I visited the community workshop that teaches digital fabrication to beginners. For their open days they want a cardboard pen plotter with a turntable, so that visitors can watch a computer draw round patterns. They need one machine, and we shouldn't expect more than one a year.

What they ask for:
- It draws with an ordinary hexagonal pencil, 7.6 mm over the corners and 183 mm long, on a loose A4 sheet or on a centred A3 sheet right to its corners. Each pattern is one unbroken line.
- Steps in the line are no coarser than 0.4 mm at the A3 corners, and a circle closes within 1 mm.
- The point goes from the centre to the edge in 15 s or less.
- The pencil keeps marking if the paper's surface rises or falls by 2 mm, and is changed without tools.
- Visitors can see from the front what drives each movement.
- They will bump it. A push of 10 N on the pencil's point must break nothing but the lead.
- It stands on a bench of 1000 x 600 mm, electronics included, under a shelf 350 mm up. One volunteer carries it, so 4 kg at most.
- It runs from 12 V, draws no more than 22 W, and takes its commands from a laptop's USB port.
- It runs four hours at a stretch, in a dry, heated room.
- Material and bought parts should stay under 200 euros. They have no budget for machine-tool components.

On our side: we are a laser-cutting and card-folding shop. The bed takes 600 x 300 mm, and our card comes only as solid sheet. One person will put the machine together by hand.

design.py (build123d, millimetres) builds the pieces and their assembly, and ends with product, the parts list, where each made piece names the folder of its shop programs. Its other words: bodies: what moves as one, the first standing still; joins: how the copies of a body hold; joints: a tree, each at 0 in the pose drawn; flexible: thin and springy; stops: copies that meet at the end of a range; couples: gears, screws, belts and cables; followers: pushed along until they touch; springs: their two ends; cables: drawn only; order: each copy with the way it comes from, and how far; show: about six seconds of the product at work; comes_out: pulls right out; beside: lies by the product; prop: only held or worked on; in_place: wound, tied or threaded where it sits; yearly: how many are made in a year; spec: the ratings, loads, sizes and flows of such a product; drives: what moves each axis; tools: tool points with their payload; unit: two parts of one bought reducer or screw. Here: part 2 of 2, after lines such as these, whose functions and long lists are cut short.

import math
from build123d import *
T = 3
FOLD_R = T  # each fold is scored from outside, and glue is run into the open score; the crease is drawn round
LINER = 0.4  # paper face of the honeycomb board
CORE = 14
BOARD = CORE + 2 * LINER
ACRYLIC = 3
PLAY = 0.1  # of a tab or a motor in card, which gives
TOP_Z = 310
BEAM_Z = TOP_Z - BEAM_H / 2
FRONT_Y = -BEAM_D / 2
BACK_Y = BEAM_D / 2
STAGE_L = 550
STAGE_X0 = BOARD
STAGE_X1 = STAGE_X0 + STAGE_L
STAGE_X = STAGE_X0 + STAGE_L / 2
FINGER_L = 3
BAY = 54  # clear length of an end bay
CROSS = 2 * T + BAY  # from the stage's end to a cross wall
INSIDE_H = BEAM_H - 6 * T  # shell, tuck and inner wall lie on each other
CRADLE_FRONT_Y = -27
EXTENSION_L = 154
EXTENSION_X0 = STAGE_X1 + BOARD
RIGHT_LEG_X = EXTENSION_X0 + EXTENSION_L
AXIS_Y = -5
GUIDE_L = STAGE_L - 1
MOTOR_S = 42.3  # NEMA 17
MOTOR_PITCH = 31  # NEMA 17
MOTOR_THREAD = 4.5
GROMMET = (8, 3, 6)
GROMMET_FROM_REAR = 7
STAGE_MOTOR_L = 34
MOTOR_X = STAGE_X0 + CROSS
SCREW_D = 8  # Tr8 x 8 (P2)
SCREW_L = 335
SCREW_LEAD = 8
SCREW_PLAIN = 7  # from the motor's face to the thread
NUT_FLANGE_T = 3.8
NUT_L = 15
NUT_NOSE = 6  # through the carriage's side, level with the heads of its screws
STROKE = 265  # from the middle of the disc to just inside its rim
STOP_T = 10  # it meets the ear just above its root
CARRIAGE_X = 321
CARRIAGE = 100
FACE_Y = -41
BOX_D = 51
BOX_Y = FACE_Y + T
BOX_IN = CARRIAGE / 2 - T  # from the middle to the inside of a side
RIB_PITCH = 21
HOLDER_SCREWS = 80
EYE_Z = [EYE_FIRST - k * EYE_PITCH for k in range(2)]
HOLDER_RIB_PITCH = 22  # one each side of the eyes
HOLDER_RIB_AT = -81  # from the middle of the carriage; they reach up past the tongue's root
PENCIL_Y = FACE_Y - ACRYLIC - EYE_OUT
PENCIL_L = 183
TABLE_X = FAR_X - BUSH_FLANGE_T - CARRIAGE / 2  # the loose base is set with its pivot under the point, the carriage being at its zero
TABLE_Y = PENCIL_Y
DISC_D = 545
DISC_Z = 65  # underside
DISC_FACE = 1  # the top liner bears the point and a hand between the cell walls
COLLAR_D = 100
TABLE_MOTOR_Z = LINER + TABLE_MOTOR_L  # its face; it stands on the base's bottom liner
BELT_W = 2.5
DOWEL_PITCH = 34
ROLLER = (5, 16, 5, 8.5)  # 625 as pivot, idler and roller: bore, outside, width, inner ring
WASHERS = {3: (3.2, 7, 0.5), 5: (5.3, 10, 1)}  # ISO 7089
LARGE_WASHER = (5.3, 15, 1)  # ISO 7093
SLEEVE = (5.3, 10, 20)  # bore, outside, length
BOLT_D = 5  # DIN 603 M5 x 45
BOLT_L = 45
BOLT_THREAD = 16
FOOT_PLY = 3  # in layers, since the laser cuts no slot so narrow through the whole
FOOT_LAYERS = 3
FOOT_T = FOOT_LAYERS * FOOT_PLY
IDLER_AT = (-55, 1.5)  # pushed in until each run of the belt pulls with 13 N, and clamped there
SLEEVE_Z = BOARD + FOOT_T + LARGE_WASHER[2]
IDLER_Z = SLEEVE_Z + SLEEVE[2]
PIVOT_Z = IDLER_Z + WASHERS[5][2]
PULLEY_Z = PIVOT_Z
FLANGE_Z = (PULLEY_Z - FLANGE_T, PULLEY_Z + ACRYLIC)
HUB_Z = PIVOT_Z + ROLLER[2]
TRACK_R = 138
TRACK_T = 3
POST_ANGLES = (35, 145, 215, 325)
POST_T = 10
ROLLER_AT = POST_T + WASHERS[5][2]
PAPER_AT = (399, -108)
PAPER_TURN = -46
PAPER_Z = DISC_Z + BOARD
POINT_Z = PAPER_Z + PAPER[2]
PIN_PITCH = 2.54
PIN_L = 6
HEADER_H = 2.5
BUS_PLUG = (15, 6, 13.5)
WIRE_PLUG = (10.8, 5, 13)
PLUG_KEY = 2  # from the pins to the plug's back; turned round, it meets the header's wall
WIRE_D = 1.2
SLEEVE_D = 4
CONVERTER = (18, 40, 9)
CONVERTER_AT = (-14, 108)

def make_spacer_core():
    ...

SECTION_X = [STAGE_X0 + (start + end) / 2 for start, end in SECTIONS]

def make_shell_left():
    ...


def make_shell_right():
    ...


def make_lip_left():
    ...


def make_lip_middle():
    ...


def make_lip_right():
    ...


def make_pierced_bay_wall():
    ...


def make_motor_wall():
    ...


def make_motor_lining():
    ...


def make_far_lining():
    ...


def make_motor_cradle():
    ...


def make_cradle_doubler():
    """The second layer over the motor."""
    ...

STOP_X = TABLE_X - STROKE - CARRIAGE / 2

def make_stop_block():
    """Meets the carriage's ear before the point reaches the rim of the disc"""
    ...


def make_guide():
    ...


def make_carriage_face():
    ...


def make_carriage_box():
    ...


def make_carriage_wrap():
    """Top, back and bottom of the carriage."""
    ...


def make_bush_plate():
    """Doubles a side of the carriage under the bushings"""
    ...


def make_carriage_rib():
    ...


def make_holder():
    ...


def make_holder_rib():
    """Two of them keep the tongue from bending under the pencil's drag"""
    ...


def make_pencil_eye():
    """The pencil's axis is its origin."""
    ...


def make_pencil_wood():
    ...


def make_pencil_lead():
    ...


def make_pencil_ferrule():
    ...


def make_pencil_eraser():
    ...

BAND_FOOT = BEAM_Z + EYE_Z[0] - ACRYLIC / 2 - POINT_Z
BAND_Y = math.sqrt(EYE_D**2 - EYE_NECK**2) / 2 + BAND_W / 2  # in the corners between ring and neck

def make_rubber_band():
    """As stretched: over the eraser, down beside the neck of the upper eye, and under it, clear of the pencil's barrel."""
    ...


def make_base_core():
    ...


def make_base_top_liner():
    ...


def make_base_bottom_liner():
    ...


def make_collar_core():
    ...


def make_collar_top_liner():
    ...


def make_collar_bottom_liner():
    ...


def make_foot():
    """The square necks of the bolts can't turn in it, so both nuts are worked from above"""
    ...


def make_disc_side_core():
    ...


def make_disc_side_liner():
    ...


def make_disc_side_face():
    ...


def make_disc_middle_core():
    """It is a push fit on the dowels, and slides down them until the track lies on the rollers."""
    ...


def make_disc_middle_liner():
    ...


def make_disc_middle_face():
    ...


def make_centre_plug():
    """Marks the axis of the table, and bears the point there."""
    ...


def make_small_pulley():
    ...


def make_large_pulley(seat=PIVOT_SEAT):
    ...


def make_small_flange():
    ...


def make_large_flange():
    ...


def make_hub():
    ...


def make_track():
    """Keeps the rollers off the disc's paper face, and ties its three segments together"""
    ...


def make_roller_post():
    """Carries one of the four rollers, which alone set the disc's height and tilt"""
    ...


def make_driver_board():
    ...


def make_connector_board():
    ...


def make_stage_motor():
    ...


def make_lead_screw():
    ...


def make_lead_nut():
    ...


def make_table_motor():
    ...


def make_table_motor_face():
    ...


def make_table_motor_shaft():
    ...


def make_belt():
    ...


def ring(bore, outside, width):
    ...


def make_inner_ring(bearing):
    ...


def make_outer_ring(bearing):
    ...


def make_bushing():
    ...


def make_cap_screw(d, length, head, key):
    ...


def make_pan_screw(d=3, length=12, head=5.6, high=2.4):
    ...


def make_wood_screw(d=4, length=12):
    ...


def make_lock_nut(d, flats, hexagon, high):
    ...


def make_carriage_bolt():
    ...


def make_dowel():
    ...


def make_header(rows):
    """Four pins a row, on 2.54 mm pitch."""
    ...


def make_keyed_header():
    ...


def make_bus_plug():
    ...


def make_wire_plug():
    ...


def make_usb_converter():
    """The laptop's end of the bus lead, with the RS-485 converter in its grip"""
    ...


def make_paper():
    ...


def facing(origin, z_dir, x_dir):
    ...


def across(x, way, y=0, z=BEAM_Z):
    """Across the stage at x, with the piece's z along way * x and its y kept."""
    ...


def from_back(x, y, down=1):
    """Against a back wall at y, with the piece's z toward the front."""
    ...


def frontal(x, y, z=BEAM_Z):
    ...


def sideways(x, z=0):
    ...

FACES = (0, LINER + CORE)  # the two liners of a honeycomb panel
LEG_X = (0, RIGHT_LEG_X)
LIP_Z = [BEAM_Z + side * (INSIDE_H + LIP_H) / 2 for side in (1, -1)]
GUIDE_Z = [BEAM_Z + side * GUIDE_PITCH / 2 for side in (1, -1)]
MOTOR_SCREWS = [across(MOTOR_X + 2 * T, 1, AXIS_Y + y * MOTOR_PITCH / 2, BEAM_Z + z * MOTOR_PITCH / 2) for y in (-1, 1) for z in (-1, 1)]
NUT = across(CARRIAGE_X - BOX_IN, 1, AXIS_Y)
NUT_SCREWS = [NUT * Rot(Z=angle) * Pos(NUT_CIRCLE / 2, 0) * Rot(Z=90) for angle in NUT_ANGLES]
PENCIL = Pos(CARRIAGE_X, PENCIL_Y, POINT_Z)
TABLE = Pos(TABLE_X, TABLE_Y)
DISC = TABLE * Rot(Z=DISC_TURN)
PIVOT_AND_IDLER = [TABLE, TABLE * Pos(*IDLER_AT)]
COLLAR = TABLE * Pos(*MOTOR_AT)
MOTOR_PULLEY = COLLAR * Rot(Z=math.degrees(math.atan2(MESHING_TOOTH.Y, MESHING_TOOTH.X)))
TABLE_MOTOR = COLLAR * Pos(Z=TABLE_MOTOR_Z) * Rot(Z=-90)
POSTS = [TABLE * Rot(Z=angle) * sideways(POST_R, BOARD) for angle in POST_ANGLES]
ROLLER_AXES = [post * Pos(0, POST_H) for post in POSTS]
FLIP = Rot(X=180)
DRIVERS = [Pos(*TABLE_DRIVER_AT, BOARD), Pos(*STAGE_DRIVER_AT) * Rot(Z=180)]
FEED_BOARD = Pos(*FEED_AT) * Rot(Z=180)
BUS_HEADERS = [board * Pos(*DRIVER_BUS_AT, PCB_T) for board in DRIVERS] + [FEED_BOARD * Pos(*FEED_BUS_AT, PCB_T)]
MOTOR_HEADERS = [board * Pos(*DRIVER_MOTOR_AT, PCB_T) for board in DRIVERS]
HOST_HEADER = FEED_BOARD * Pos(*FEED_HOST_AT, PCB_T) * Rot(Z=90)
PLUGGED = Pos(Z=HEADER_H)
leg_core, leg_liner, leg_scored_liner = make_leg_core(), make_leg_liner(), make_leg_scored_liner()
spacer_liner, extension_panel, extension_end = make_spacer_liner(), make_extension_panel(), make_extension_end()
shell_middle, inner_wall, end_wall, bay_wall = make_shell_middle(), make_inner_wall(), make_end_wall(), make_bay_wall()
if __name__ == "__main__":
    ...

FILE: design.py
    lip_left, lip_middle, lip_right = make_lip_left(), make_lip_middle(), make_lip_right()
    guide, bushing, bush_plate, rib, pencil_eye = make_guide(), make_bushing(), make_bush_plate(), make_carriage_rib(), make_pencil_eye()
    holder_rib = make_holder_rib()
    post, bolt, dowel, large_washer, sleeve = make_roller_post(), make_carriage_bolt(), make_dowel(), ring(*LARGE_WASHER), ring(*SLEEVE)
    side_core, side_liner, side_face = make_disc_side_core(), make_disc_side_liner(), make_disc_side_face()
    foot, small_flange, large_flange = make_foot(), make_small_flange(), make_large_flange()
    roller_inner, roller_outer = make_inner_ring(ROLLER), make_outer_ring(ROLLER)
    motor_screw, roller_screw = make_cap_screw(3, 10, 5.5, 2.5), make_cap_screw(5, 25, 8.5, 4)
    nut_screw, holder_screw = make_pan_screw(), make_wood_screw()
    m3_nut, m5_nut = make_lock_nut(3, 5.5, 2.4, 4), make_lock_nut(5, 8, 4.7, 6.2)
    m3_washer, m5_washer = ring(*WASHERS[3]), ring(*WASHERS[5])
    driver_board, bus_header, bus_plug, keyed_header = make_driver_board(), make_header(2), make_bus_plug(), make_keyed_header()

    assembly = Compound(children=[
        from_back(SECTION_X[0], BACK_Y) * make_shell_left(),  # Shell left-1
        *[from_back(SECTION_X[1], BACK_Y, down) * shell_middle for down in (-1, 1)],  # Shell middle
        from_back(SECTION_X[2], BACK_Y) * make_shell_right(),  # Shell right-1
        *[from_back(STAGE_X, BACK_Y - T, down) * inner_wall for down in (-1, 1)],  # Inner wall
        *[frontal(SECTION_X[0], FRONT_Y + T, z) * lip_left for z in LIP_Z],  # Lip left
        *[frontal(SECTION_X[1], FRONT_Y + T, z) * lip_middle for z in LIP_Z],  # Lip middle
        *[frontal(SECTION_X[2], FRONT_Y + T, z) * lip_right for z in LIP_Z],  # Lip right
        across(STAGE_X0, 1) * end_wall,  # End wall-1
        across(STAGE_X1, -1) * end_wall,  # End wall-2
        across(STAGE_X0 + T, 1) * bay_wall,  # Bay wall-1
        across(STAGE_X1 - CROSS - T, 1) * bay_wall,  # Bay wall-2
        across(STAGE_X1 - T, -1) * make_pierced_bay_wall(),  # Pierced bay wall-1
        across(MOTOR_X + T, -1) * make_motor_wall(),  # Motor wall-1
        across(MOTOR_X + T, 1) * make_motor_lining(),  # Motor lining-1
        across(STAGE_X1 - CROSS - T, -1) * make_far_lining(),  # Far lining-1
        from_back(MOTOR_X - BAY / 2, BACK_Y - T) * make_motor_cradle(),  # Motor cradle-1
        Pos(MOTOR_X, CRADLE_FRONT_Y, BEAM_Z + (MOTOR_S + PLAY) / 2 + T) * make_cradle_doubler(),  # Cradle doubler-1
        Pos(STOP_X, BACK_Y - 2 * T - FOLD_R, BEAM_Z + INSIDE_H / 2 - T - STOP_T) * make_stop_block(),  # Stop block-1
        *[across(STAGE_X - GUIDE_L / 2, 1, AXIS_Y, z) * guide for z in GUIDE_Z],  # Guide
        across(MOTOR_X, 1, AXIS_Y) * make_stage_motor(),  # Stage motor-1
        across(MOTOR_X, 1, AXIS_Y) * make_lead_screw(),  # Lead screw-1
        *[place * m3_washer for place in MOTOR_SCREWS],  # Motor washer
        *[place * Pos(Z=WASHERS[3][2]) * motor_screw for place in MOTOR_SCREWS],  # Motor screw
        *[sideways(x) * leg_scored_liner for x in LEG_X],  # Leg scored liner
        *[sideways(x + LINER) * leg_core for x in LEG_X],  # Leg core
        *[sideways(x + LINER + CORE) * leg_liner for x in LEG_X],  # Leg liner
        sideways(STAGE_X1 + LINER, BEAM_Z) * make_spacer_core(),  # Spacer core-1
        *[sideways(STAGE_X1 + x, BEAM_Z) * spacer_liner for x in FACES],  # Spacer liner
        *[sideways(x, BEAM_Z) * extension_end for x in (EXTENSION_X0, RIGHT_LEG_X - T)],  # Extension end
        *[frontal(EXTENSION_X0 + EXTENSION_L / 2, y) * extension_panel for y in (FRONT_Y + T, BACK_Y)],  # Extension panel
        facing((CARRIAGE_X, BOX_Y, BEAM_Z), (0, 1, 0), (1, 0, 0)) * make_carriage_box(),  # Carriage box-1
        frontal(CARRIAGE_X, BOX_Y) * make_carriage_face(),  # Carriage face-1
        from_back(CARRIAGE_X, BOX_Y + BOX_D) * make_carriage_wrap(),  # Carriage wrap-1
        *[across(CARRIAGE_X - way * BOX_IN, way, AXIS_Y) * bush_plate for way in (1, -1)],  # Bush plate
        *[Pos(CARRIAGE_X, BOX_Y + T, BEAM_Z + (side * RIB_PITCH - T) / 2) * rib for side in (1, -1)],  # Carriage rib
        *[across(CARRIAGE_X - way * CARRIAGE / 2, way, AXIS_Y, z) * bushing for way in (1, -1) for z in GUIDE_Z],  # Bushing
        NUT * make_lead_nut(),  # Lead nut-1
        *[place * Pos(Z=-T) * FLIP * m3_washer for place in NUT_SCREWS],  # Nut washer
        *[place * Pos(Z=-T - WASHERS[3][2]) * FLIP * nut_screw for place in NUT_SCREWS],  # Nut screw
        *[place * Pos(Z=NUT_FLANGE_T) * m3_nut for place in NUT_SCREWS],  # Lock nut
        frontal(CARRIAGE_X, FACE_Y) * make_holder(),  # Holder-1
        *[frontal(CARRIAGE_X, FACE_Y - ACRYLIC) * place * holder_screw for place in GridLocations(HOLDER_SCREWS, HOLDER_SCREWS, 2, 2)],  # Holder screw
        *[Pos(CARRIAGE_X, PENCIL_Y, BEAM_Z + z - ACRYLIC / 2) * pencil_eye for z in EYE_Z],  # Pencil eye
        *[facing((CARRIAGE_X + side * HOLDER_RIB_PITCH / 2, FACE_Y - ACRYLIC, BEAM_Z + HOLDER_RIB_AT), (1, 0, 0), (0, -1, 0)) * holder_rib for side in (-1, 1)],  # Holder rib
        PENCIL * make_pencil_wood(),  # Pencil wood-1
        PENCIL * make_pencil_lead(),  # Pencil lead-1
        PENCIL * make_pencil_ferrule(),  # Pencil ferrule-1
        PENCIL * make_pencil_eraser(),  # Pencil eraser-1
        PENCIL * make_rubber_band(),  # Rubber band-1
        TABLE * Pos(Z=LINER) * make_base_core(),  # Base core-1
        TABLE * make_base_bottom_liner(),  # Base bottom liner-1
        TABLE * Pos(Z=LINER + CORE) * make_base_top_liner(),  # Base top liner-1
        COLLAR * Pos(Z=BOARD) * make_collar_bottom_liner(),  # Collar bottom liner-1
        COLLAR * Pos(Z=BOARD + LINER) * make_collar_core(),  # Collar core-1
        COLLAR * Pos(Z=BOARD + LINER + CORE) * make_collar_top_liner(),  # Collar top liner-1
        TABLE_MOTOR * make_table_motor(),  # Table motor-1
        TABLE_MOTOR * make_table_motor_face(),  # Table motor face-1
        MOTOR_PULLEY * Pos(Z=TABLE_MOTOR_Z) * make_table_motor_shaft(),  # Table motor shaft-1
        MOTOR_PULLEY * Pos(Z=PULLEY_Z) * make_small_pulley(),  # Small pulley-1
        *[MOTOR_PULLEY * Pos(Z=z) * small_flange for z in FLANGE_Z],  # Small flange
        TABLE * Pos(Z=PULLEY_Z + (ACRYLIC - BELT_W) / 2) * make_belt(),  # Belt-1
        *[TABLE * Pos(Z=BOARD + k * FOOT_PLY) * foot for k in range(FOOT_LAYERS)],  # Foot
        *[place * Pos(Z=BOARD) * FLIP * bolt for place in PIVOT_AND_IDLER],  # Foot bolt
        *[place * Pos(Z=BOARD + FOOT_T) * large_washer for place in PIVOT_AND_IDLER],  # Foot washer
        *[place * Pos(Z=SLEEVE_Z) * sleeve for place in PIVOT_AND_IDLER],  # Foot spacer
        *[place * Pos(Z=z + ROLLER[2]) * m5_nut for place, z in zip(PIVOT_AND_IDLER, (PIVOT_Z, IDLER_Z))],  # Foot nut
        TABLE * Pos(Z=IDLER_Z) * m5_washer,  # Pivot washer-1
        TABLE * Pos(Z=PIVOT_Z) * roller_inner,  # Pivot bearing inner-1
        TABLE * Pos(Z=PIVOT_Z) * roller_outer,  # Pivot bearing outer-1
        TABLE * Pos(*IDLER_AT, IDLER_Z) * roller_inner,  # Idler inner-1
        TABLE * Pos(*IDLER_AT, IDLER_Z) * roller_outer,  # Idler outer-1
        *[DISC * Pos(side * DOWEL_PITCH / 2, 0, FLANGE_Z[0]) * dowel for side in (-1, 1)],  # Dowel
        DISC * Pos(Z=PULLEY_Z) * make_large_pulley(),  # Large pulley-1
        *[DISC * Pos(Z=z) * large_flange for z in FLANGE_Z],  # Large flange
        DISC * Pos(Z=HUB_Z) * make_hub(),  # Hub-1
        DISC * Pos(Z=DISC_Z - TRACK_T) * make_track(),  # Track-1
        DISC * Pos(Z=DISC_Z + LINER) * make_disc_middle_core(),  # Disc middle core-1
        DISC * Pos(Z=DISC_Z) * make_disc_middle_liner(),  # Disc middle liner-1
        DISC * Pos(Z=PAPER_Z - DISC_FACE) * make_disc_middle_face(),  # Disc middle face-1
        DISC * Pos(Z=DISC_Z) * make_centre_plug(),  # Centre plug-1
        *[DISC * Rot(Z=turn) * Pos(Z=DISC_Z + LINER) * side_core for turn in (0, 180)],  # Disc side core
        *[DISC * Rot(Z=turn) * Pos(Z=DISC_Z) * side_liner for turn in (0, 180)],  # Disc side liner
        *[DISC * Rot(Z=turn) * Pos(Z=PAPER_Z - DISC_FACE) * side_face for turn in (0, 180)],  # Disc side face
        *[place * post for place in POSTS],  # Roller post
        *[axis * Pos(Z=ROLLER_AT) * roller_inner for axis in ROLLER_AXES],  # Roller inner
        *[axis * Pos(Z=ROLLER_AT) * roller_outer for axis in ROLLER_AXES],  # Roller outer
        *[axis * Pos(Z=z) * m5_washer for z in (POST_T, -WASHERS[5][2]) for axis in ROLLER_AXES],  # Roller washer
        *[axis * Pos(Z=ROLLER_AT + ROLLER[2]) * roller_screw for axis in ROLLER_AXES],  # Roller screw
        *[axis * Pos(Z=-WASHERS[5][2]) * FLIP * m5_nut for axis in ROLLER_AXES],  # Roller nut
        Pos(*PAPER_AT, PAPER_Z) * Rot(Z=PAPER_TURN) * make_paper(),  # Paper-1
        *[place * driver_board for place in DRIVERS],  # Driver board
        FEED_BOARD * make_connector_board(),  # Connector board-1
        *[place * bus_header for place in BUS_HEADERS],  # Bus header
        *[place * PLUGGED * bus_plug for place in BUS_HEADERS],  # Bus plug
        *[place * keyed_header for place in MOTOR_HEADERS],  # Motor header
        MOTOR_HEADERS[0] * PLUGGED * make_wire_plug(),  # Table motor plug-1
        MOTOR_HEADERS[1] * PLUGGED * make_wire_plug(),  # Stage motor plug-1
        HOST_HEADER * keyed_header,  # Host header-1
        HOST_HEADER * PLUGGED * make_wire_plug(),  # Host plug-1
        Pos(*CONVERTER_AT) * make_usb_converter(),  # USB converter-1
    ])


# ================================================================ Product
def copies(name, *numbers):
    return [f"{name}-{k}" for k in numbers or (1,)]


def made(material, finish, *names):
    return {name: {"folder": name.lower().replace(" ", "_"), "material": material, "finish": finish} for name in names}


def joined(how, first, *others):
    return [[first, other, how] for other in others]


def put(names, way, travel):
    return {"put": [names] if isinstance(names, str) else names, "from": list(way), "travel": travel}


def laminated(group, under, core, over, way):
    return {"group": group, "steps": [{"put": [under]}, put(core, way, 20), put(over, way, 20)]}


def way_of(place):
    return list(Plane(place).z_dir)


LEFT, RIGHT, FRONT, BACK, ABOVE, BELOW = (-1, 0, 0), (1, 0, 0), (0, -1, 0), (0, 1, 0), (0, 0, 1), (0, 0, -1)
KRAFT, CUT_KRAFT, PLAIN_BOARD = "#c39d63 card", "#6b4e2c card", "#a98458 card"
STAGE_MOTOR = "lead screw stepper motor NEMA 17 x 34, Tr8 x 8, 335 long, 0.26 N m, 1.3 A, with flanged acetal nut"
TABLE_STEPPER = "NEMA 17 stepper motor 42 x 40, D shaft 5 x 12, 0.42 N m, 1.7 A"
PENCIL_NAME = "hexagonal pencil HB with eraser"
MOTOR_HOLES = [{"male": False, "d": 3, "pitch": 0.5, "from": [x * MOTOR_PITCH / 2, y * MOTOR_PITCH / 2, 0], "to": [x * MOTOR_PITCH / 2, y * MOTOR_PITCH / 2, -MOTOR_THREAD]} for x in (-1, 1) for y in (-1, 1)]
PANELS = {  # group: liner, core, liner, and the way they are laid on
    "left leg": ("Leg scored liner-1", "Leg core-1", "Leg liner-1", RIGHT),
    "right leg": ("Leg scored liner-2", "Leg core-2", "Leg liner-2", RIGHT),
    "spacer": ("Spacer liner-1", "Spacer core-1", "Spacer liner-2", RIGHT),
    "base plate": ("Base bottom liner-1", "Base core-1", "Base top liner-1", ABOVE),
    "collar": ("Collar bottom liner-1", "Collar core-1", "Collar top liner-1", ABOVE),
    "middle segment": ("Disc middle liner-1", "Disc middle core-1", "Disc middle face-1", ABOVE),
    "rear segment": ("Disc side liner-1", "Disc side core-1", "Disc side face-1", ABOVE),
    "front segment": ("Disc side liner-2", "Disc side core-2", "Disc side face-2", ABOVE)}
ROLLERS = range(1, len(POST_ANGLES) + 1)
ROLLER_RATIO = -TRACK_R / (ROLLER[1] / 2)
HOME = TABLE_X - CARRIAGE_X  # the carriage on the far wall, the point on the axis of the table
PENCIL_OUT = BEAM_Z + EYE_Z[0] + ACRYLIC / 2 - POINT_Z  # drawn up out of its top eye
PENCIL_DROP = -8  # it can follow the disc down so far with four fifths of the band's force
ON_HOLDER = [*copies("Pencil eye", 1, 2), *copies("Holder rib", 1, 2)]
PENCIL_COPIES = ["Pencil wood-1", "Pencil lead-1", "Pencil ferrule-1", "Pencil eraser-1"]


def wires(colours, pitch, route, at_plug=()):
    """Wires side by side along a route of (point, heading, the way across them). Loose ones spread to the pins at their plug."""
    route = [(*point, pitch) for point in route] + [(*point, PIN_PITCH) for point in at_plug]
    return [{"d": WIRE_D, "finish": f"{colour} plastic",
             "through": [["frame", list(Vector(at) + Vector(side).normalized() * apart * (k - (len(colours) - 1) / 2)), list(heading)] for at, heading, side, apart in route]}
            for k, colour in enumerate(colours)]


def into(header, plug_size, side, shift=(0, 0, 0)):
    """The end of a route: down through the top of a plug to its contacts."""
    return [(header.position + Vector(shift) + Vector(0, 0, z), BELOW, side) for z in (HEADER_H + plug_size[2], HEADER_H + PIN_L)]


def out_of(header, plug_size, side, shift=(0, 0, 0)):
    return [(at, ABOVE, side) for at, _, _ in into(header, plug_size, side, shift)[::-1]]


def sleeved(route):
    return {"d": SLEEVE_D, "finish": "black rubber", "through": [["frame", list(at), list(heading)] for at, heading, *_ in route]}


RAINBOW = ["#e8e8e8", "#8a8a8a", "#6a4a9c", "#2d5fb0", "#2c8a4a", "#e0c530", "#e07a28", "#cf3038"]
BUS_ROW = Vector(0, PIN_PITCH / 2, 0)
STAGE_LEAD = (MOTOR_X - STAGE_MOTOR_L + GROMMET_FROM_REAR, AXIS_Y - MOTOR_S / 2 - GROMMET[1] / 2, BEAM_Z)
TABLE_LEAD = [(COLLAR.position + Vector(-MOTOR_S / 2 - GROMMET[1] / 2, 0, LINER + GROMMET_FROM_REAR), LEFT, BACK),
              (COLLAR.position + Vector(-COLLAR_D / 2, 0, BOARD + 3), (-1, 0, 0.35), BACK), ((78, -43, 24), (-1, -0.45, 0.2), (-0.45, 1, 0)), ((64, -57, 28), (-0.5, -1, 0.1), (-1, 0.5, 0))]
MOTOR_WIRES = ["#2d4fa8", "#e0c530", "#cf3038", "#1f8a5a"]
# The petals of a rosette that lies on the sheet: how far the point is from the axis, and how far the table has turned
ROSETTE = [(0, -25), (165, -50), (0, -80), (140, -115), (25, -160), (25, -320), (HOME, -360)]

product = {
    "name": "A cardboard pen plotter with turntable",
    "yearly": 1,
    "pieces": {
        **made("card", PLAIN_BOARD, "Shell left", "Shell middle", "Shell right", "Inner wall", "Lip left", "Lip middle", "Lip right", "End wall", "Bay wall", "Pierced bay wall",
               "Motor wall", "Motor lining", "Far lining", "Motor cradle", "Cradle doubler", "Extension end", "Extension panel", "Carriage box", "Carriage face", "Carriage wrap", "Bush plate", "Carriage rib"),
        **made("card", KRAFT, "Leg scored liner", "Leg liner", "Spacer liner", "Base bottom liner", "Base top liner", "Collar bottom liner", "Collar top liner", "Disc middle liner", "Disc side liner",
               "Disc middle face", "Disc side face"),
        **made("card", CUT_KRAFT, "Leg core", "Spacer core", "Base core", "Collar core", "Disc middle core", "Disc side core"),
        **made("acrylic", "#a3162a plastic", "Holder", "Holder rib"),
        **made("acrylic", "clear", "Pencil eye", "Small pulley", "Small flange", "Large pulley", "Large flange"),
        **made("plywood", "plywood", "Hub", "Track", "Roller post", "Foot"),
        **made("plywood", "#6b4e2c plywood", "Stop block"),  # its charred edge faces the front
        **made("aluminium 6063-T6", "aluminium", "Guide"),
        **made("stainless steel 303", "stainless steel", "Centre plug"),
        **made("FR4", "black plastic", "Driver board"),
        **made("FR4", "#c9a24e plastic", "Connector board"),
        "Stage motor": {"bought": STAGE_MOTOR, "material": "laminated steel", "finish": "black paint", "grams": 215, "threads": MOTOR_HOLES},
        "Lead screw": {"bought": STAGE_MOTOR, "material": "stainless steel 304", "finish": "dark steel", "grams": 106,
                       "threads": [{"male": True, "d": SCREW_D, "pitch": 2, "from": [0, 0, SCREW_PLAIN], "to": [0, 0, SCREW_L]}]},  # four starts
        "Lead nut": {"bought": STAGE_MOTOR, "material": "acetal (POM)", "finish": "black plastic", "grams": 3,
                     "threads": [{"male": False, "d": SCREW_D, "pitch": 2, "from": [0, 0, -NUT_NOSE], "to": [0, 0, NUT_L - NUT_NOSE]}]},
        "Table motor": {"bought": TABLE_STEPPER, "material": "laminated steel", "finish": "black paint", "grams": 268},
        "Table motor face": {"bought": TABLE_STEPPER, "material": "die-cast aluminium", "finish": "aluminium", "grams": 9},
        "Table motor shaft": {"bought": TABLE_STEPPER, "material": "stainless steel 303", "finish": "ground steel", "grams": 3},
        "Belt": {"bought": "printer timing belt 1 mm pitch, 2.5 wide, endless, 720 teeth", "material": "rubber", "finish": "black rubber", "grams": 2, "flexible": True},
        "Bushing": {"bought": "flanged nylon bushing 3/8 x 1/2 x 1/4 inch", "material": "PA6", "finish": "#d8d4c8 plastic", "grams": 0.5},
        "Pencil wood": {"bought": PENCIL_NAME, "material": "cedar", "finish": "#4e1c1c paint", "grams": 3.6},
        "Pencil lead": {"bought": PENCIL_NAME, "material": "graphite", "finish": "#303030 plastic", "grams": 1.1},
        "Pencil ferrule": {"bought": PENCIL_NAME, "material": "brass", "finish": "brass", "grams": 0.8},
        "Pencil eraser": {"bought": PENCIL_NAME, "material": "rubber", "finish": "#d9776c rubber", "grams": 0.4},
        "Rubber band": {"bought": "rubber band 70 x 1.2 x 1", "material": "rubber NR", "finish": "#e0707a rubber", "grams": 0.3, "flexible": True},
        "Paper": {"bought": "sheet of paper A4, 80 g/m2", "material": "paper", "finish": "white paper", "grams": 5, "prop": True},
        "Pivot bearing outer": {"bought": "BEARING 625"}, "Pivot bearing inner": {"bought": "BEARING 625"},
        "Idler outer": {"bought": "BEARING 625"}, "Idler inner": {"bought": "BEARING 625"},
        "Roller outer": {"bought": "BEARING 625"}, "Roller inner": {"bought": "BEARING 625"},
        "Motor screw": {"bought": "ISO4762 M3x10", "finish": "blackened steel"},  # set with thread locker
        "Motor washer": {"bought": "ISO7089 M3"},
        "Nut screw": {"bought": "ISO7045 M3x12"},
        "Nut washer": {"bought": "ISO7089 M3"},
        "Lock nut": {"bought": "ISO10511 M3"},
        "Holder screw": {"bought": "WOOD 4x12", "finish": "brass"},
        "Foot bolt": {"bought": "carriage bolt M5 x 45, DIN 603, class 4.6, zinc plated", "material": "zinc steel", "finish": "zinc steel", "grams": 7.5,
                      "threads": [{"male": True, "d": BOLT_D, "pitch": 0.8, "from": [0, 0, -BOLT_L], "to": [0, 0, BOLT_THREAD - BOLT_L]}]},
        "Foot washer": {"bought": "large or penny washer ISO7093 M5, 15 x 1, zinc steel", "material": "mild steel", "finish": "zinc steel", "grams": 1.2},
        "Foot spacer": {"bought": "aluminium round spacer M5 x 20, plain, outside 10", "material": "aluminium", "finish": "plain aluminium", "grams": 3},
        "Foot nut": {"bought": "ISO7040 M5"},
        "Pivot washer": {"bought": "ISO7089 M5"},
        "Dowel": {"bought": "wood dowel 10 x 30, beech, plain", "material": "beech", "finish": "beech", "grams": 1.6},
        "Roller screw": {"bought": "ISO4762 M5x25"},
        "Roller washer": {"bought": "ISO7089 M5"},
        "Roller nut": {"bought": "ISO7040 M5"},
        "Bus header": {"bought": "pin header 2x4, 2.54 mm pitch, surface mount, 3 A", "material": "PBT-GF30", "finish": "black plastic", "grams": 0.5},

        "Bus plug": {"bought": "ribbon cable socket 2x4, 2.54 mm pitch, with strain relief, 1 A a contact", "material": "PBT-GF30", "finish": "#c4c2b8 plastic", "grams": 1.3},
        "Motor header": {"bought": "keyed pin header 1x4, 2.54 mm pitch, surface mount, 3 A", "material": "PA6", "finish": "white plastic", "grams": 0.5},
        "Table motor plug": {"bought": "keyed right-angle wire socket 1x4, 2.54 mm pitch, 3 A", "material": "PA6", "finish": "#d0342c plastic", "grams": 0.8},
        "Stage motor plug": {"bought": "keyed crimp socket 1x4, 2.54 mm pitch, 3 A", "material": "PA6", "finish": "white plastic", "grams": 0.8},
        "Host header": {"bought": "keyed pin header 1x4, 2.54 mm pitch, surface mount, 3 A", "material": "PA6", "finish": "white plastic", "grams": 0.5},
        "Host plug": {"bought": "keyed crimp socket 1x4, 2.54 mm pitch, 3 A", "material": "PA6", "finish": "black plastic", "grams": 0.8},
        "USB converter": {"bought": "USB to RS-485 converter plug with wire-ended lead, 5 V", "material": "PVC", "finish": "#5a5a52 plastic", "grams": 9},
    },
    "bodies": {
        "frame": [],  # bridge and base stand apart on the bench, each kept there by its weight; one body
        "carriage": ["Carriage box-1", "Carriage face-1", "Carriage wrap-1", *copies("Bush plate", 1, 2), *copies("Carriage rib", 1, 2), *copies("Bushing", 1, 2, 3, 4), "Lead nut-1",
                     *copies("Nut washer", 1, 2, 3), *copies("Nut screw", 1, 2, 3), *copies("Lock nut", 1, 2, 3), "Holder-1", *copies("Holder screw", 1, 2, 3, 4),
                     *ON_HOLDER, "Rubber band-1"],
        "pencil": PENCIL_COPIES,
        "screw": ["Lead screw-1"],
        "disc": ["Pivot bearing outer-1", "Large pulley-1", *copies("Large flange", 1, 2), "Hub-1", *copies("Dowel", 1, 2), "Track-1", "Centre plug-1", "Paper-1",
                 *[name for segment in ("middle", "rear", "front") for name in PANELS[f"{segment} segment"][:3]]],
        "idler": ["Idler outer-1"],
        "motor pulley": ["Table motor shaft-1", "Small pulley-1", *copies("Small flange", 1, 2)],
        **{f"roller {k}": copies("Roller outer", k) for k in ROLLERS},
    },
    "joins": [
        *[join for under, core, over, _ in PANELS.values() for join in joined("glue", core, under, over)],
        *[join for k in (1, 2) for join in joined("glue", f"Inner wall-{k}", "Shell left-1", f"Shell middle-{k}", "Shell right-1", f"Lip left-{k}", f"Lip middle-{k}", f"Lip right-{k}", "End wall-1", "End wall-2",
                                                  "Bay wall-1", "Bay wall-2", "Pierced bay wall-1", "Motor wall-1", "Motor lining-1", "Far lining-1")],
        *joined("glue", "Shell left-1", "End wall-1", "Motor cradle-1", *copies("Lip left", 1, 2)),
        *joined("glue", "Shell right-1", "End wall-2", *copies("Lip right", 1, 2)),
        *[[f"Shell middle-{k}", f"Lip middle-{k}", "glue"] for k in (1, 2)],
        *joined("glue", "End wall-1", "Bay wall-1", "Leg liner-1"),
        *joined("glue", "End wall-2", "Pierced bay wall-1", "Spacer liner-1"),
        *joined("press", "Guide-1", "Motor lining-1", "Far lining-1"),  # the lower guide is shut in by its slots, the leg and the spacer
        ["Motor wall-1", "Motor lining-1", "glue"], ["Bay wall-2", "Far lining-1", "glue"],
        ["Stop block-1", "Motor lining-1", "glue"], ["Cradle doubler-1", "Motor cradle-1", "glue"],
        *joined("glue", "Extension end-1", "Spacer liner-2", *copies("Extension panel", 1, 2)),
        *joined("glue", "Extension end-2", "Leg scored liner-2", *copies("Extension panel", 1, 2)),
        *joined("glue", "Carriage box-1", "Carriage face-1", "Carriage wrap-1", *copies("Bush plate", 1, 2), *copies("Carriage rib", 1, 2)),
        *joined("glue", "Carriage wrap-1", *copies("Carriage rib", 1, 2)),
        *joined("press", "Carriage box-1", *copies("Bushing", 1, 2, 3, 4)),
        *joined("press", "Bush plate-1", *copies("Bushing", 1, 2)),
        *joined("press", "Bush plate-2", *copies("Bushing", 3, 4)),
        *joined("glue", "Holder-1", *ON_HOLDER),
        *joined("glue", "Base top liner-1", "Collar bottom liner-1", "Foot-1", *copies("Roller post", *ROLLERS)),
        *joined("glue", "Foot-2", *copies("Foot", 1, 3)),
        *joined("glue", "Table motor-1", "Base core-1", "Collar core-1"),
        *joined("glue", "Small pulley-1", "Table motor shaft-1", *copies("Small flange", 1, 2)),  # the flat carries the torque; cement fills the play
        *joined("glue", "Large pulley-1", "Pivot bearing outer-1", *copies("Large flange", 1, 2), *copies("Dowel", 1, 2)),
        *joined("glue", "Hub-1", "Large flange-2", *copies("Dowel", 1, 2)),
        *joined("press", "Disc middle core-1", *copies("Dowel", 1, 2)),  # by hand; the disc pulls off again to set or change the belt
        *joined("glue", "Disc middle core-1", *copies("Disc side core", 1, 2)),
        *joined("glue", "Centre plug-1", "Disc middle liner-1", "Disc middle face-1"),
        *joined("glue", "Track-1", "Disc middle liner-1", *copies("Disc side liner", 1, 2)),
        *joined("rests", "Paper-1", "Disc middle face-1", "Disc side face-2"),
        ["Driver board-1", "Base top liner-1", "rests"],
        *[join for k in (1, 2) for join in joined("solder", f"Driver board-{k}", f"Bus header-{k}", f"Motor header-{k}")],
        *joined("solder", "Connector board-1", "Bus header-3", "Host header-1"),
        *[[f"Bus plug-{k}", f"Bus header-{k}", "press"] for k in (1, 2, 3)],  # all plugs hold by their contact springs, and pull off by hand
        ["Table motor plug-1", "Motor header-1", "press"], ["Stage motor plug-1", "Motor header-2", "press"], ["Host plug-1", "Host header-1", "press"],
    ],
    "joints": [
        {"name": "radius", "type": "slide", "on": "frame", "moves": "carriage", "at": [CARRIAGE_X, AXIS_Y, BEAM_Z], "axis": RIGHT, "range": [HOME - STROKE, HOME]},
        {"name": "table", "type": "hinge", "on": "frame", "moves": "disc", "at": [TABLE_X, TABLE_Y, PIVOT_Z + ROLLER[2] / 2], "axis": ABOVE},
        {"name": "pencil", "type": "slide", "on": "carriage", "moves": "pencil", "at": [CARRIAGE_X, PENCIL_Y, BEAM_Z + EYE_Z[1]], "axis": ABOVE,
         "range": [PENCIL_DROP, PENCIL_OUT], "comes_out": True},
        {"name": "screw", "type": "hinge", "on": "frame", "moves": "screw", "at": [MOTOR_X, AXIS_Y, BEAM_Z], "axis": RIGHT},
        {"name": "motor pulley", "type": "hinge", "on": "frame", "moves": "motor pulley", "at": list(TABLE_MOTOR.position), "axis": ABOVE},
        {"name": "idler", "type": "hinge", "on": "frame", "moves": "idler", "at": list((TABLE * Pos(*IDLER_AT, IDLER_Z + ROLLER[2] / 2)).position), "axis": ABOVE},
        *[{"name": f"roller {k}", "type": "hinge", "on": "frame", "moves": f"roller {k}", "at": list((axis * Pos(Z=ROLLER_AT + ROLLER[2] / 2)).position), "axis": way_of(axis)} for k, axis in zip(ROLLERS, ROLLER_AXES)],
    ],
    "stops": [
        {"joint": "radius", "at": HOME - STROKE, "between": ["Carriage box-1", "Stop block-1"]},
        {"joint": "radius", "at": HOME, "between": ["Bushing-3", "Far lining-1"]},
    ],
    "followers": [{"joint": "pencil", "between": ["Pencil lead-1", "Disc middle face-1", *copies("Disc side face", 1, 2), "Centre plug-1"], "toward": -1}],
    "couples": [
        {"follows": "screw", "drive": "radius", "ratio": -360 / SCREW_LEAD, "between": ["Lead screw-1", "Lead nut-1"], "unit": True},
        {"follows": "motor pulley", "drive": "table", "between": ["Small pulley-1", "Large pulley-1"], "belt": "Belt-1"},
        {"follows": "idler", "drive": "table", "between": ["Idler outer-1", "Large pulley-1"], "belt": "Belt-1", "crossed": True},
    ],
    "springs": [{"copy": "Rubber band-1", "from": ["carriage", [CARRIAGE_X, PENCIL_Y + BAND_Y, POINT_Z + BAND_FOOT]], "to": ["pencil", [CARRIAGE_X, PENCIL_Y, POINT_Z + PENCIL_L]]}],
    "drives": [
        {"joint": "radius", "by": ["Stage motor-1", "Lead screw-1"], "rated": 30, "peak": 60, "speed": 25},  # at 0.7 A and at 1.3 A, with 30% through the screw
        {"joint": "table", "by": ["Table motor-1", "Table motor shaft-1"], "rated": 0.42, "peak": 0.68, "speed": 60},  # at 0.9 A and at the driver's 1.4 A, through 1:2
    ],
    "tools": [{"on": "Holder-1", "at": [CARRIAGE_X, PENCIL_Y, POINT_Z], "payload_kg": 0.01}],
    # Rails: +12 V, 3 A, from a plug-in supply to the connector board's socket, through its 2 A fuse and the switch that cuts both drives,
    #   and on the ribbon's two outer cores (four return it), so that a bus plug turned round does no harm; 0.7 A as set, 1.8 A at most.
    #   +5 V, 60 mA, from each driver board's own regulator.
    # Data: the laptop's USB to RS-485 lead ends on the connector board; two cores of the ribbon carry it to both driver boards.
    # Stage motor: set to 0.7 A a phase, 1.3 A at most, from the A4982 on Driver board-2, by four loose wires and the white plug.
    # Table motor: set to 0.9 A a phase, 1.4 A at most, from the A4982 on Driver board-1, by the sleeved lead and the red plug.
    # There is no brake, encoder or sensor, and no cable moves.
    "cables": [
        *wires(MOTOR_WIRES, 1.5, [
            (STAGE_LEAD, FRONT, RIGHT), ((56, -58, 229), (0.25, -0.7, -0.65), RIGHT), ((61, -74, 198), (0, -0.4, -1), RIGHT), ((55, -89, 163), (-0.35, -0.4, -0.85), RIGHT),
            ((36, -102, 138), (-0.8, -0.4, -0.45), (1, 0, -1)), ((8, -113, 128), (-0.85, -0.25, -0.45), (0.5, 0, -1)), ((-14, -117, 98), (-0.3, 0, -1), RIGHT),
            ((-27, -103, 55), (-0.4, 0.55, -0.75), (1, 0.3, 0))], into(MOTOR_HEADERS[1], WIRE_PLUG, RIGHT)),
        sleeved(TABLE_LEAD),
        *wires(MOTOR_WIRES, 0.8, TABLE_LEAD, [(MOTOR_HEADERS[0].position + Vector(0, y, HEADER_H + PIN_L + WIRE_D), FRONT, LEFT) for y in (WIRE_PLUG[1] - PLUG_KEY, 0)]),
        *wires(RAINBOW, PIN_PITCH / 2, [
            *out_of(BUS_HEADERS[0], BUS_PLUG, RIGHT), ((49, -120, 60), (-0.15, 0.1, 1), (1, 0.3, 0.1)), ((36, -114, 85), (-0.75, 0.25, 0.6), (0.45, 0.9, 0.2)),
            ((8, -104, 94), (-0.9, 0.4, -0.1), (0.4, 0.9, 0)), ((-20, -76, 72), (-0.5, 0.7, -0.5), (0.3, 0.75, 0.6)), ((-36, -40, 44), (-0.25, 0.75, -0.6), (-0.8, 0.2, 0.5)),
            *into(BUS_HEADERS[1], BUS_PLUG, LEFT, -BUS_ROW)]),
        *wires(RAINBOW, PIN_PITCH / 2, [
            *out_of(BUS_HEADERS[1], BUS_PLUG, LEFT, BUS_ROW), ((BUS_HEADERS[1].position + BUS_HEADERS[2].position) / 2 + Vector(0, 0, 34), BACK, LEFT), *into(BUS_HEADERS[2], BUS_PLUG, LEFT)]),
        sleeved([*out_of(HOST_HEADER, WIRE_PLUG, BACK), ((-42, 62, 36), (0.5, 0.85, 0)), ((-24, 84, 17), (0.45, 0.6, -0.65)), ((*CONVERTER_AT, CONVERTER[2] / 2), BACK)]),
    ],
    "order": [
        *[laminated(group, *panel) for group, panel in PANELS.items()],
        {"group": "carriage", "steps": [
            {"put": ["Carriage box-1"]}, put("Carriage face-1", FRONT, 20), put(copies("Bush plate", 1, 2), BACK, 60),
            put(copies("Bushing", 1, 2), LEFT, 15), put(copies("Bushing", 3, 4), RIGHT, 15),
            {"put": ["Lead nut-1"], "path": [[NUT_NOSE + 2 * T, 0, 0], [0, 50, 0]]},
            put(copies("Nut washer", 1, 2, 3), LEFT, 10), put(copies("Nut screw", 1, 2, 3), LEFT, 20),
            {"put": copies("Lock nut", 1, 2, 3), "path": [[25, 0, 0], [0, 50, 0]]},
            put(copies("Carriage rib", 1, 2), BACK, 60), put("Carriage wrap-1", BACK, 70)]},
        {"group": "stage drive", "steps": [
            {"put": ["Motor lining-1"]}, put("Motor wall-1", LEFT, 30), put(["Stage motor-1", "Lead screw-1"], LEFT, SCREW_L + 10),
            put(copies("Motor washer", 1, 2, 3, 4), RIGHT, 10), put(copies("Motor screw", 1, 2, 3, 4), RIGHT, 20), put("Stop block-1", BELOW, 10),
            put("@carriage", RIGHT, 160)]},
        {"group": "pencil holder", "steps": [{"put": ["Holder-1"]}, put(ON_HOLDER, FRONT, 10)]},
        {"group": "bridge", "steps": [  # glued shut: guides, carriage and stage motor come out only when the legs are cut off
            {"put": ["Shell left-1"]}, put(copies("Inner wall", 1, 2), FRONT, 80),
            *[{"put": names, "path": [[2 * FINGER_L, 0, 0], [0, 80, 0]]} for names in (copies("Shell middle", 1, 2), copies("Shell right"))],
            put("End wall-1", LEFT, 60), put("End wall-2", RIGHT, 60),
            put(copies("Lip left", 1, 2), FRONT, 10), put(copies("Lip middle", 1, 2), FRONT, 10), put(copies("Lip right", 1, 2), FRONT, 10),
            put(["Bay wall-1", "Bay wall-2", "Pierced bay wall-1"], FRONT, 80), put("Motor cradle-1", FRONT, 80), put("Cradle doubler-1", FRONT, 80),
            put("Far lining-1", FRONT, 80), put("@stage drive", FRONT, 80),
            put(copies("Guide", 1, 2), RIGHT, STAGE_L + 10),
            put("@left leg", LEFT, 20), put("@spacer", RIGHT, 20), put("Extension end-1", RIGHT, 20), put("Extension panel-1", FRONT, 20), put("Extension panel-2", BACK, 20),
            put("Extension end-2", RIGHT, 20), put("@right leg", RIGHT, 20),
            put("@pencil holder", FRONT, 20), put(copies("Holder screw", 1, 2, 3, 4), FRONT, 25)]},
        {"group": "toothed layer", "steps": [{"put": ["Large pulley-1"]}, put(["Pivot bearing outer-1", "Pivot bearing inner-1"], ABOVE, 10)]},
        {"group": "large wheel", "steps": [
            {"put": ["Hub-1"]}, put(copies("Dowel", 1, 2), BELOW, 35), put("Large flange-2", BELOW, 15), put("@toothed layer", BELOW, 15), put("Large flange-1", BELOW, 15)]},
        {"group": "pivot", "steps": [
            {"put": ["Foot-1"]}, put(copies("Foot bolt", 1, 2), BELOW, 50), put("Foot-2", ABOVE, 45), put("Foot-3", ABOVE, 45),
            put(copies("Foot washer", 1, 2), ABOVE, 40), put(copies("Foot spacer", 1, 2), ABOVE, 40),
            put("Pivot washer-1", ABOVE, 20), put("@large wheel", ABOVE, 20), put("Foot nut-1", ABOVE, 30),
            put(["Idler inner-1", "Idler outer-1"], ABOVE, 20), put("Foot nut-2", ABOVE, 15)]},  # the idler's nut is left loose
        *[{"group": f"support {k}", "steps": [
            {"put": [f"Roller post-{k}"]}, put(f"Roller washer-{k}", way_of(axis), 10), put([f"Roller inner-{k}", f"Roller outer-{k}"], way_of(axis), 10),
            put(f"Roller screw-{k}", way_of(axis), 35), put(f"Roller washer-{k + len(ROLLERS)}", way_of(axis * FLIP), 15), put(f"Roller nut-{k}", way_of(axis * FLIP), 15)]}
          for k, axis in zip(ROLLERS, ROLLER_AXES)],
        {"group": "disc", "steps": [
            {"put": ["@middle segment"]}, put("Centre plug-1", ABOVE, 20), put("@rear segment", ABOVE, 20), put("@front segment", ABOVE, 20), put("Track-1", BELOW, 15)]},
        *[{"group": f"node {k}", "steps": [{"put": [f"Driver board-{k}"]}, put([f"Bus header-{k}", f"Motor header-{k}"], ABOVE, 10)]} for k in (1, 2)],
        {"group": "feed", "steps": [{"put": ["Connector board-1"]}, put(["Bus header-3", "Host header-1"], ABOVE, 10)]},
        {"put": ["@base plate"]},
        put(["Table motor-1", "Table motor face-1", "Table motor shaft-1"], ABOVE, 30), put("@collar", ABOVE, 50), put("@pivot", ABOVE, 20),
        *[put(f"@support {k}", ABOVE, 25) for k in ROLLERS],
        put("Small flange-1", ABOVE, 15), put("Small pulley-1", ABOVE, 15), put("Small flange-2", ABOVE, 15),
        {"put": ["Belt-1"], "in_place": "wound"},  # over the flanges with the idler slid back; the idler is then pushed in, and its nut tightened
        put("@disc", ABOVE, 15), put("Paper-1", ABOVE, 10),
        put("@bridge", ABOVE, 100), put(PENCIL_COPIES, ABOVE, 180),
        {"put": ["Rubber band-1"], "in_place": "wound"},  # hooked under the upper eye before the pencil goes in, then stretched over the eraser
        put("@node 1", ABOVE, 20), put("@node 2", ABOVE, 20), put("@feed", ABOVE, 20),
        put([*copies("Bus plug", 1, 2, 3), "Table motor plug-1", "Stage motor plug-1", "Host plug-1", "USB converter-1"], ABOVE, 15),
    ],
    "beside": ["Driver board-2", "Connector board-1", "USB converter-1"],
    "show": [{"move": {"radius": HOME - radius, "table": turn, **{f"roller {k}": turn * ROLLER_RATIO for k in ROLLERS}}, "seconds": 1} for radius, turn in ROSETTE],
    "spec": {
        "grams": 2500,
        "volts": 12, "watts": 22,
        "size": [None, DISC_D, TOP_Z],
    },
}
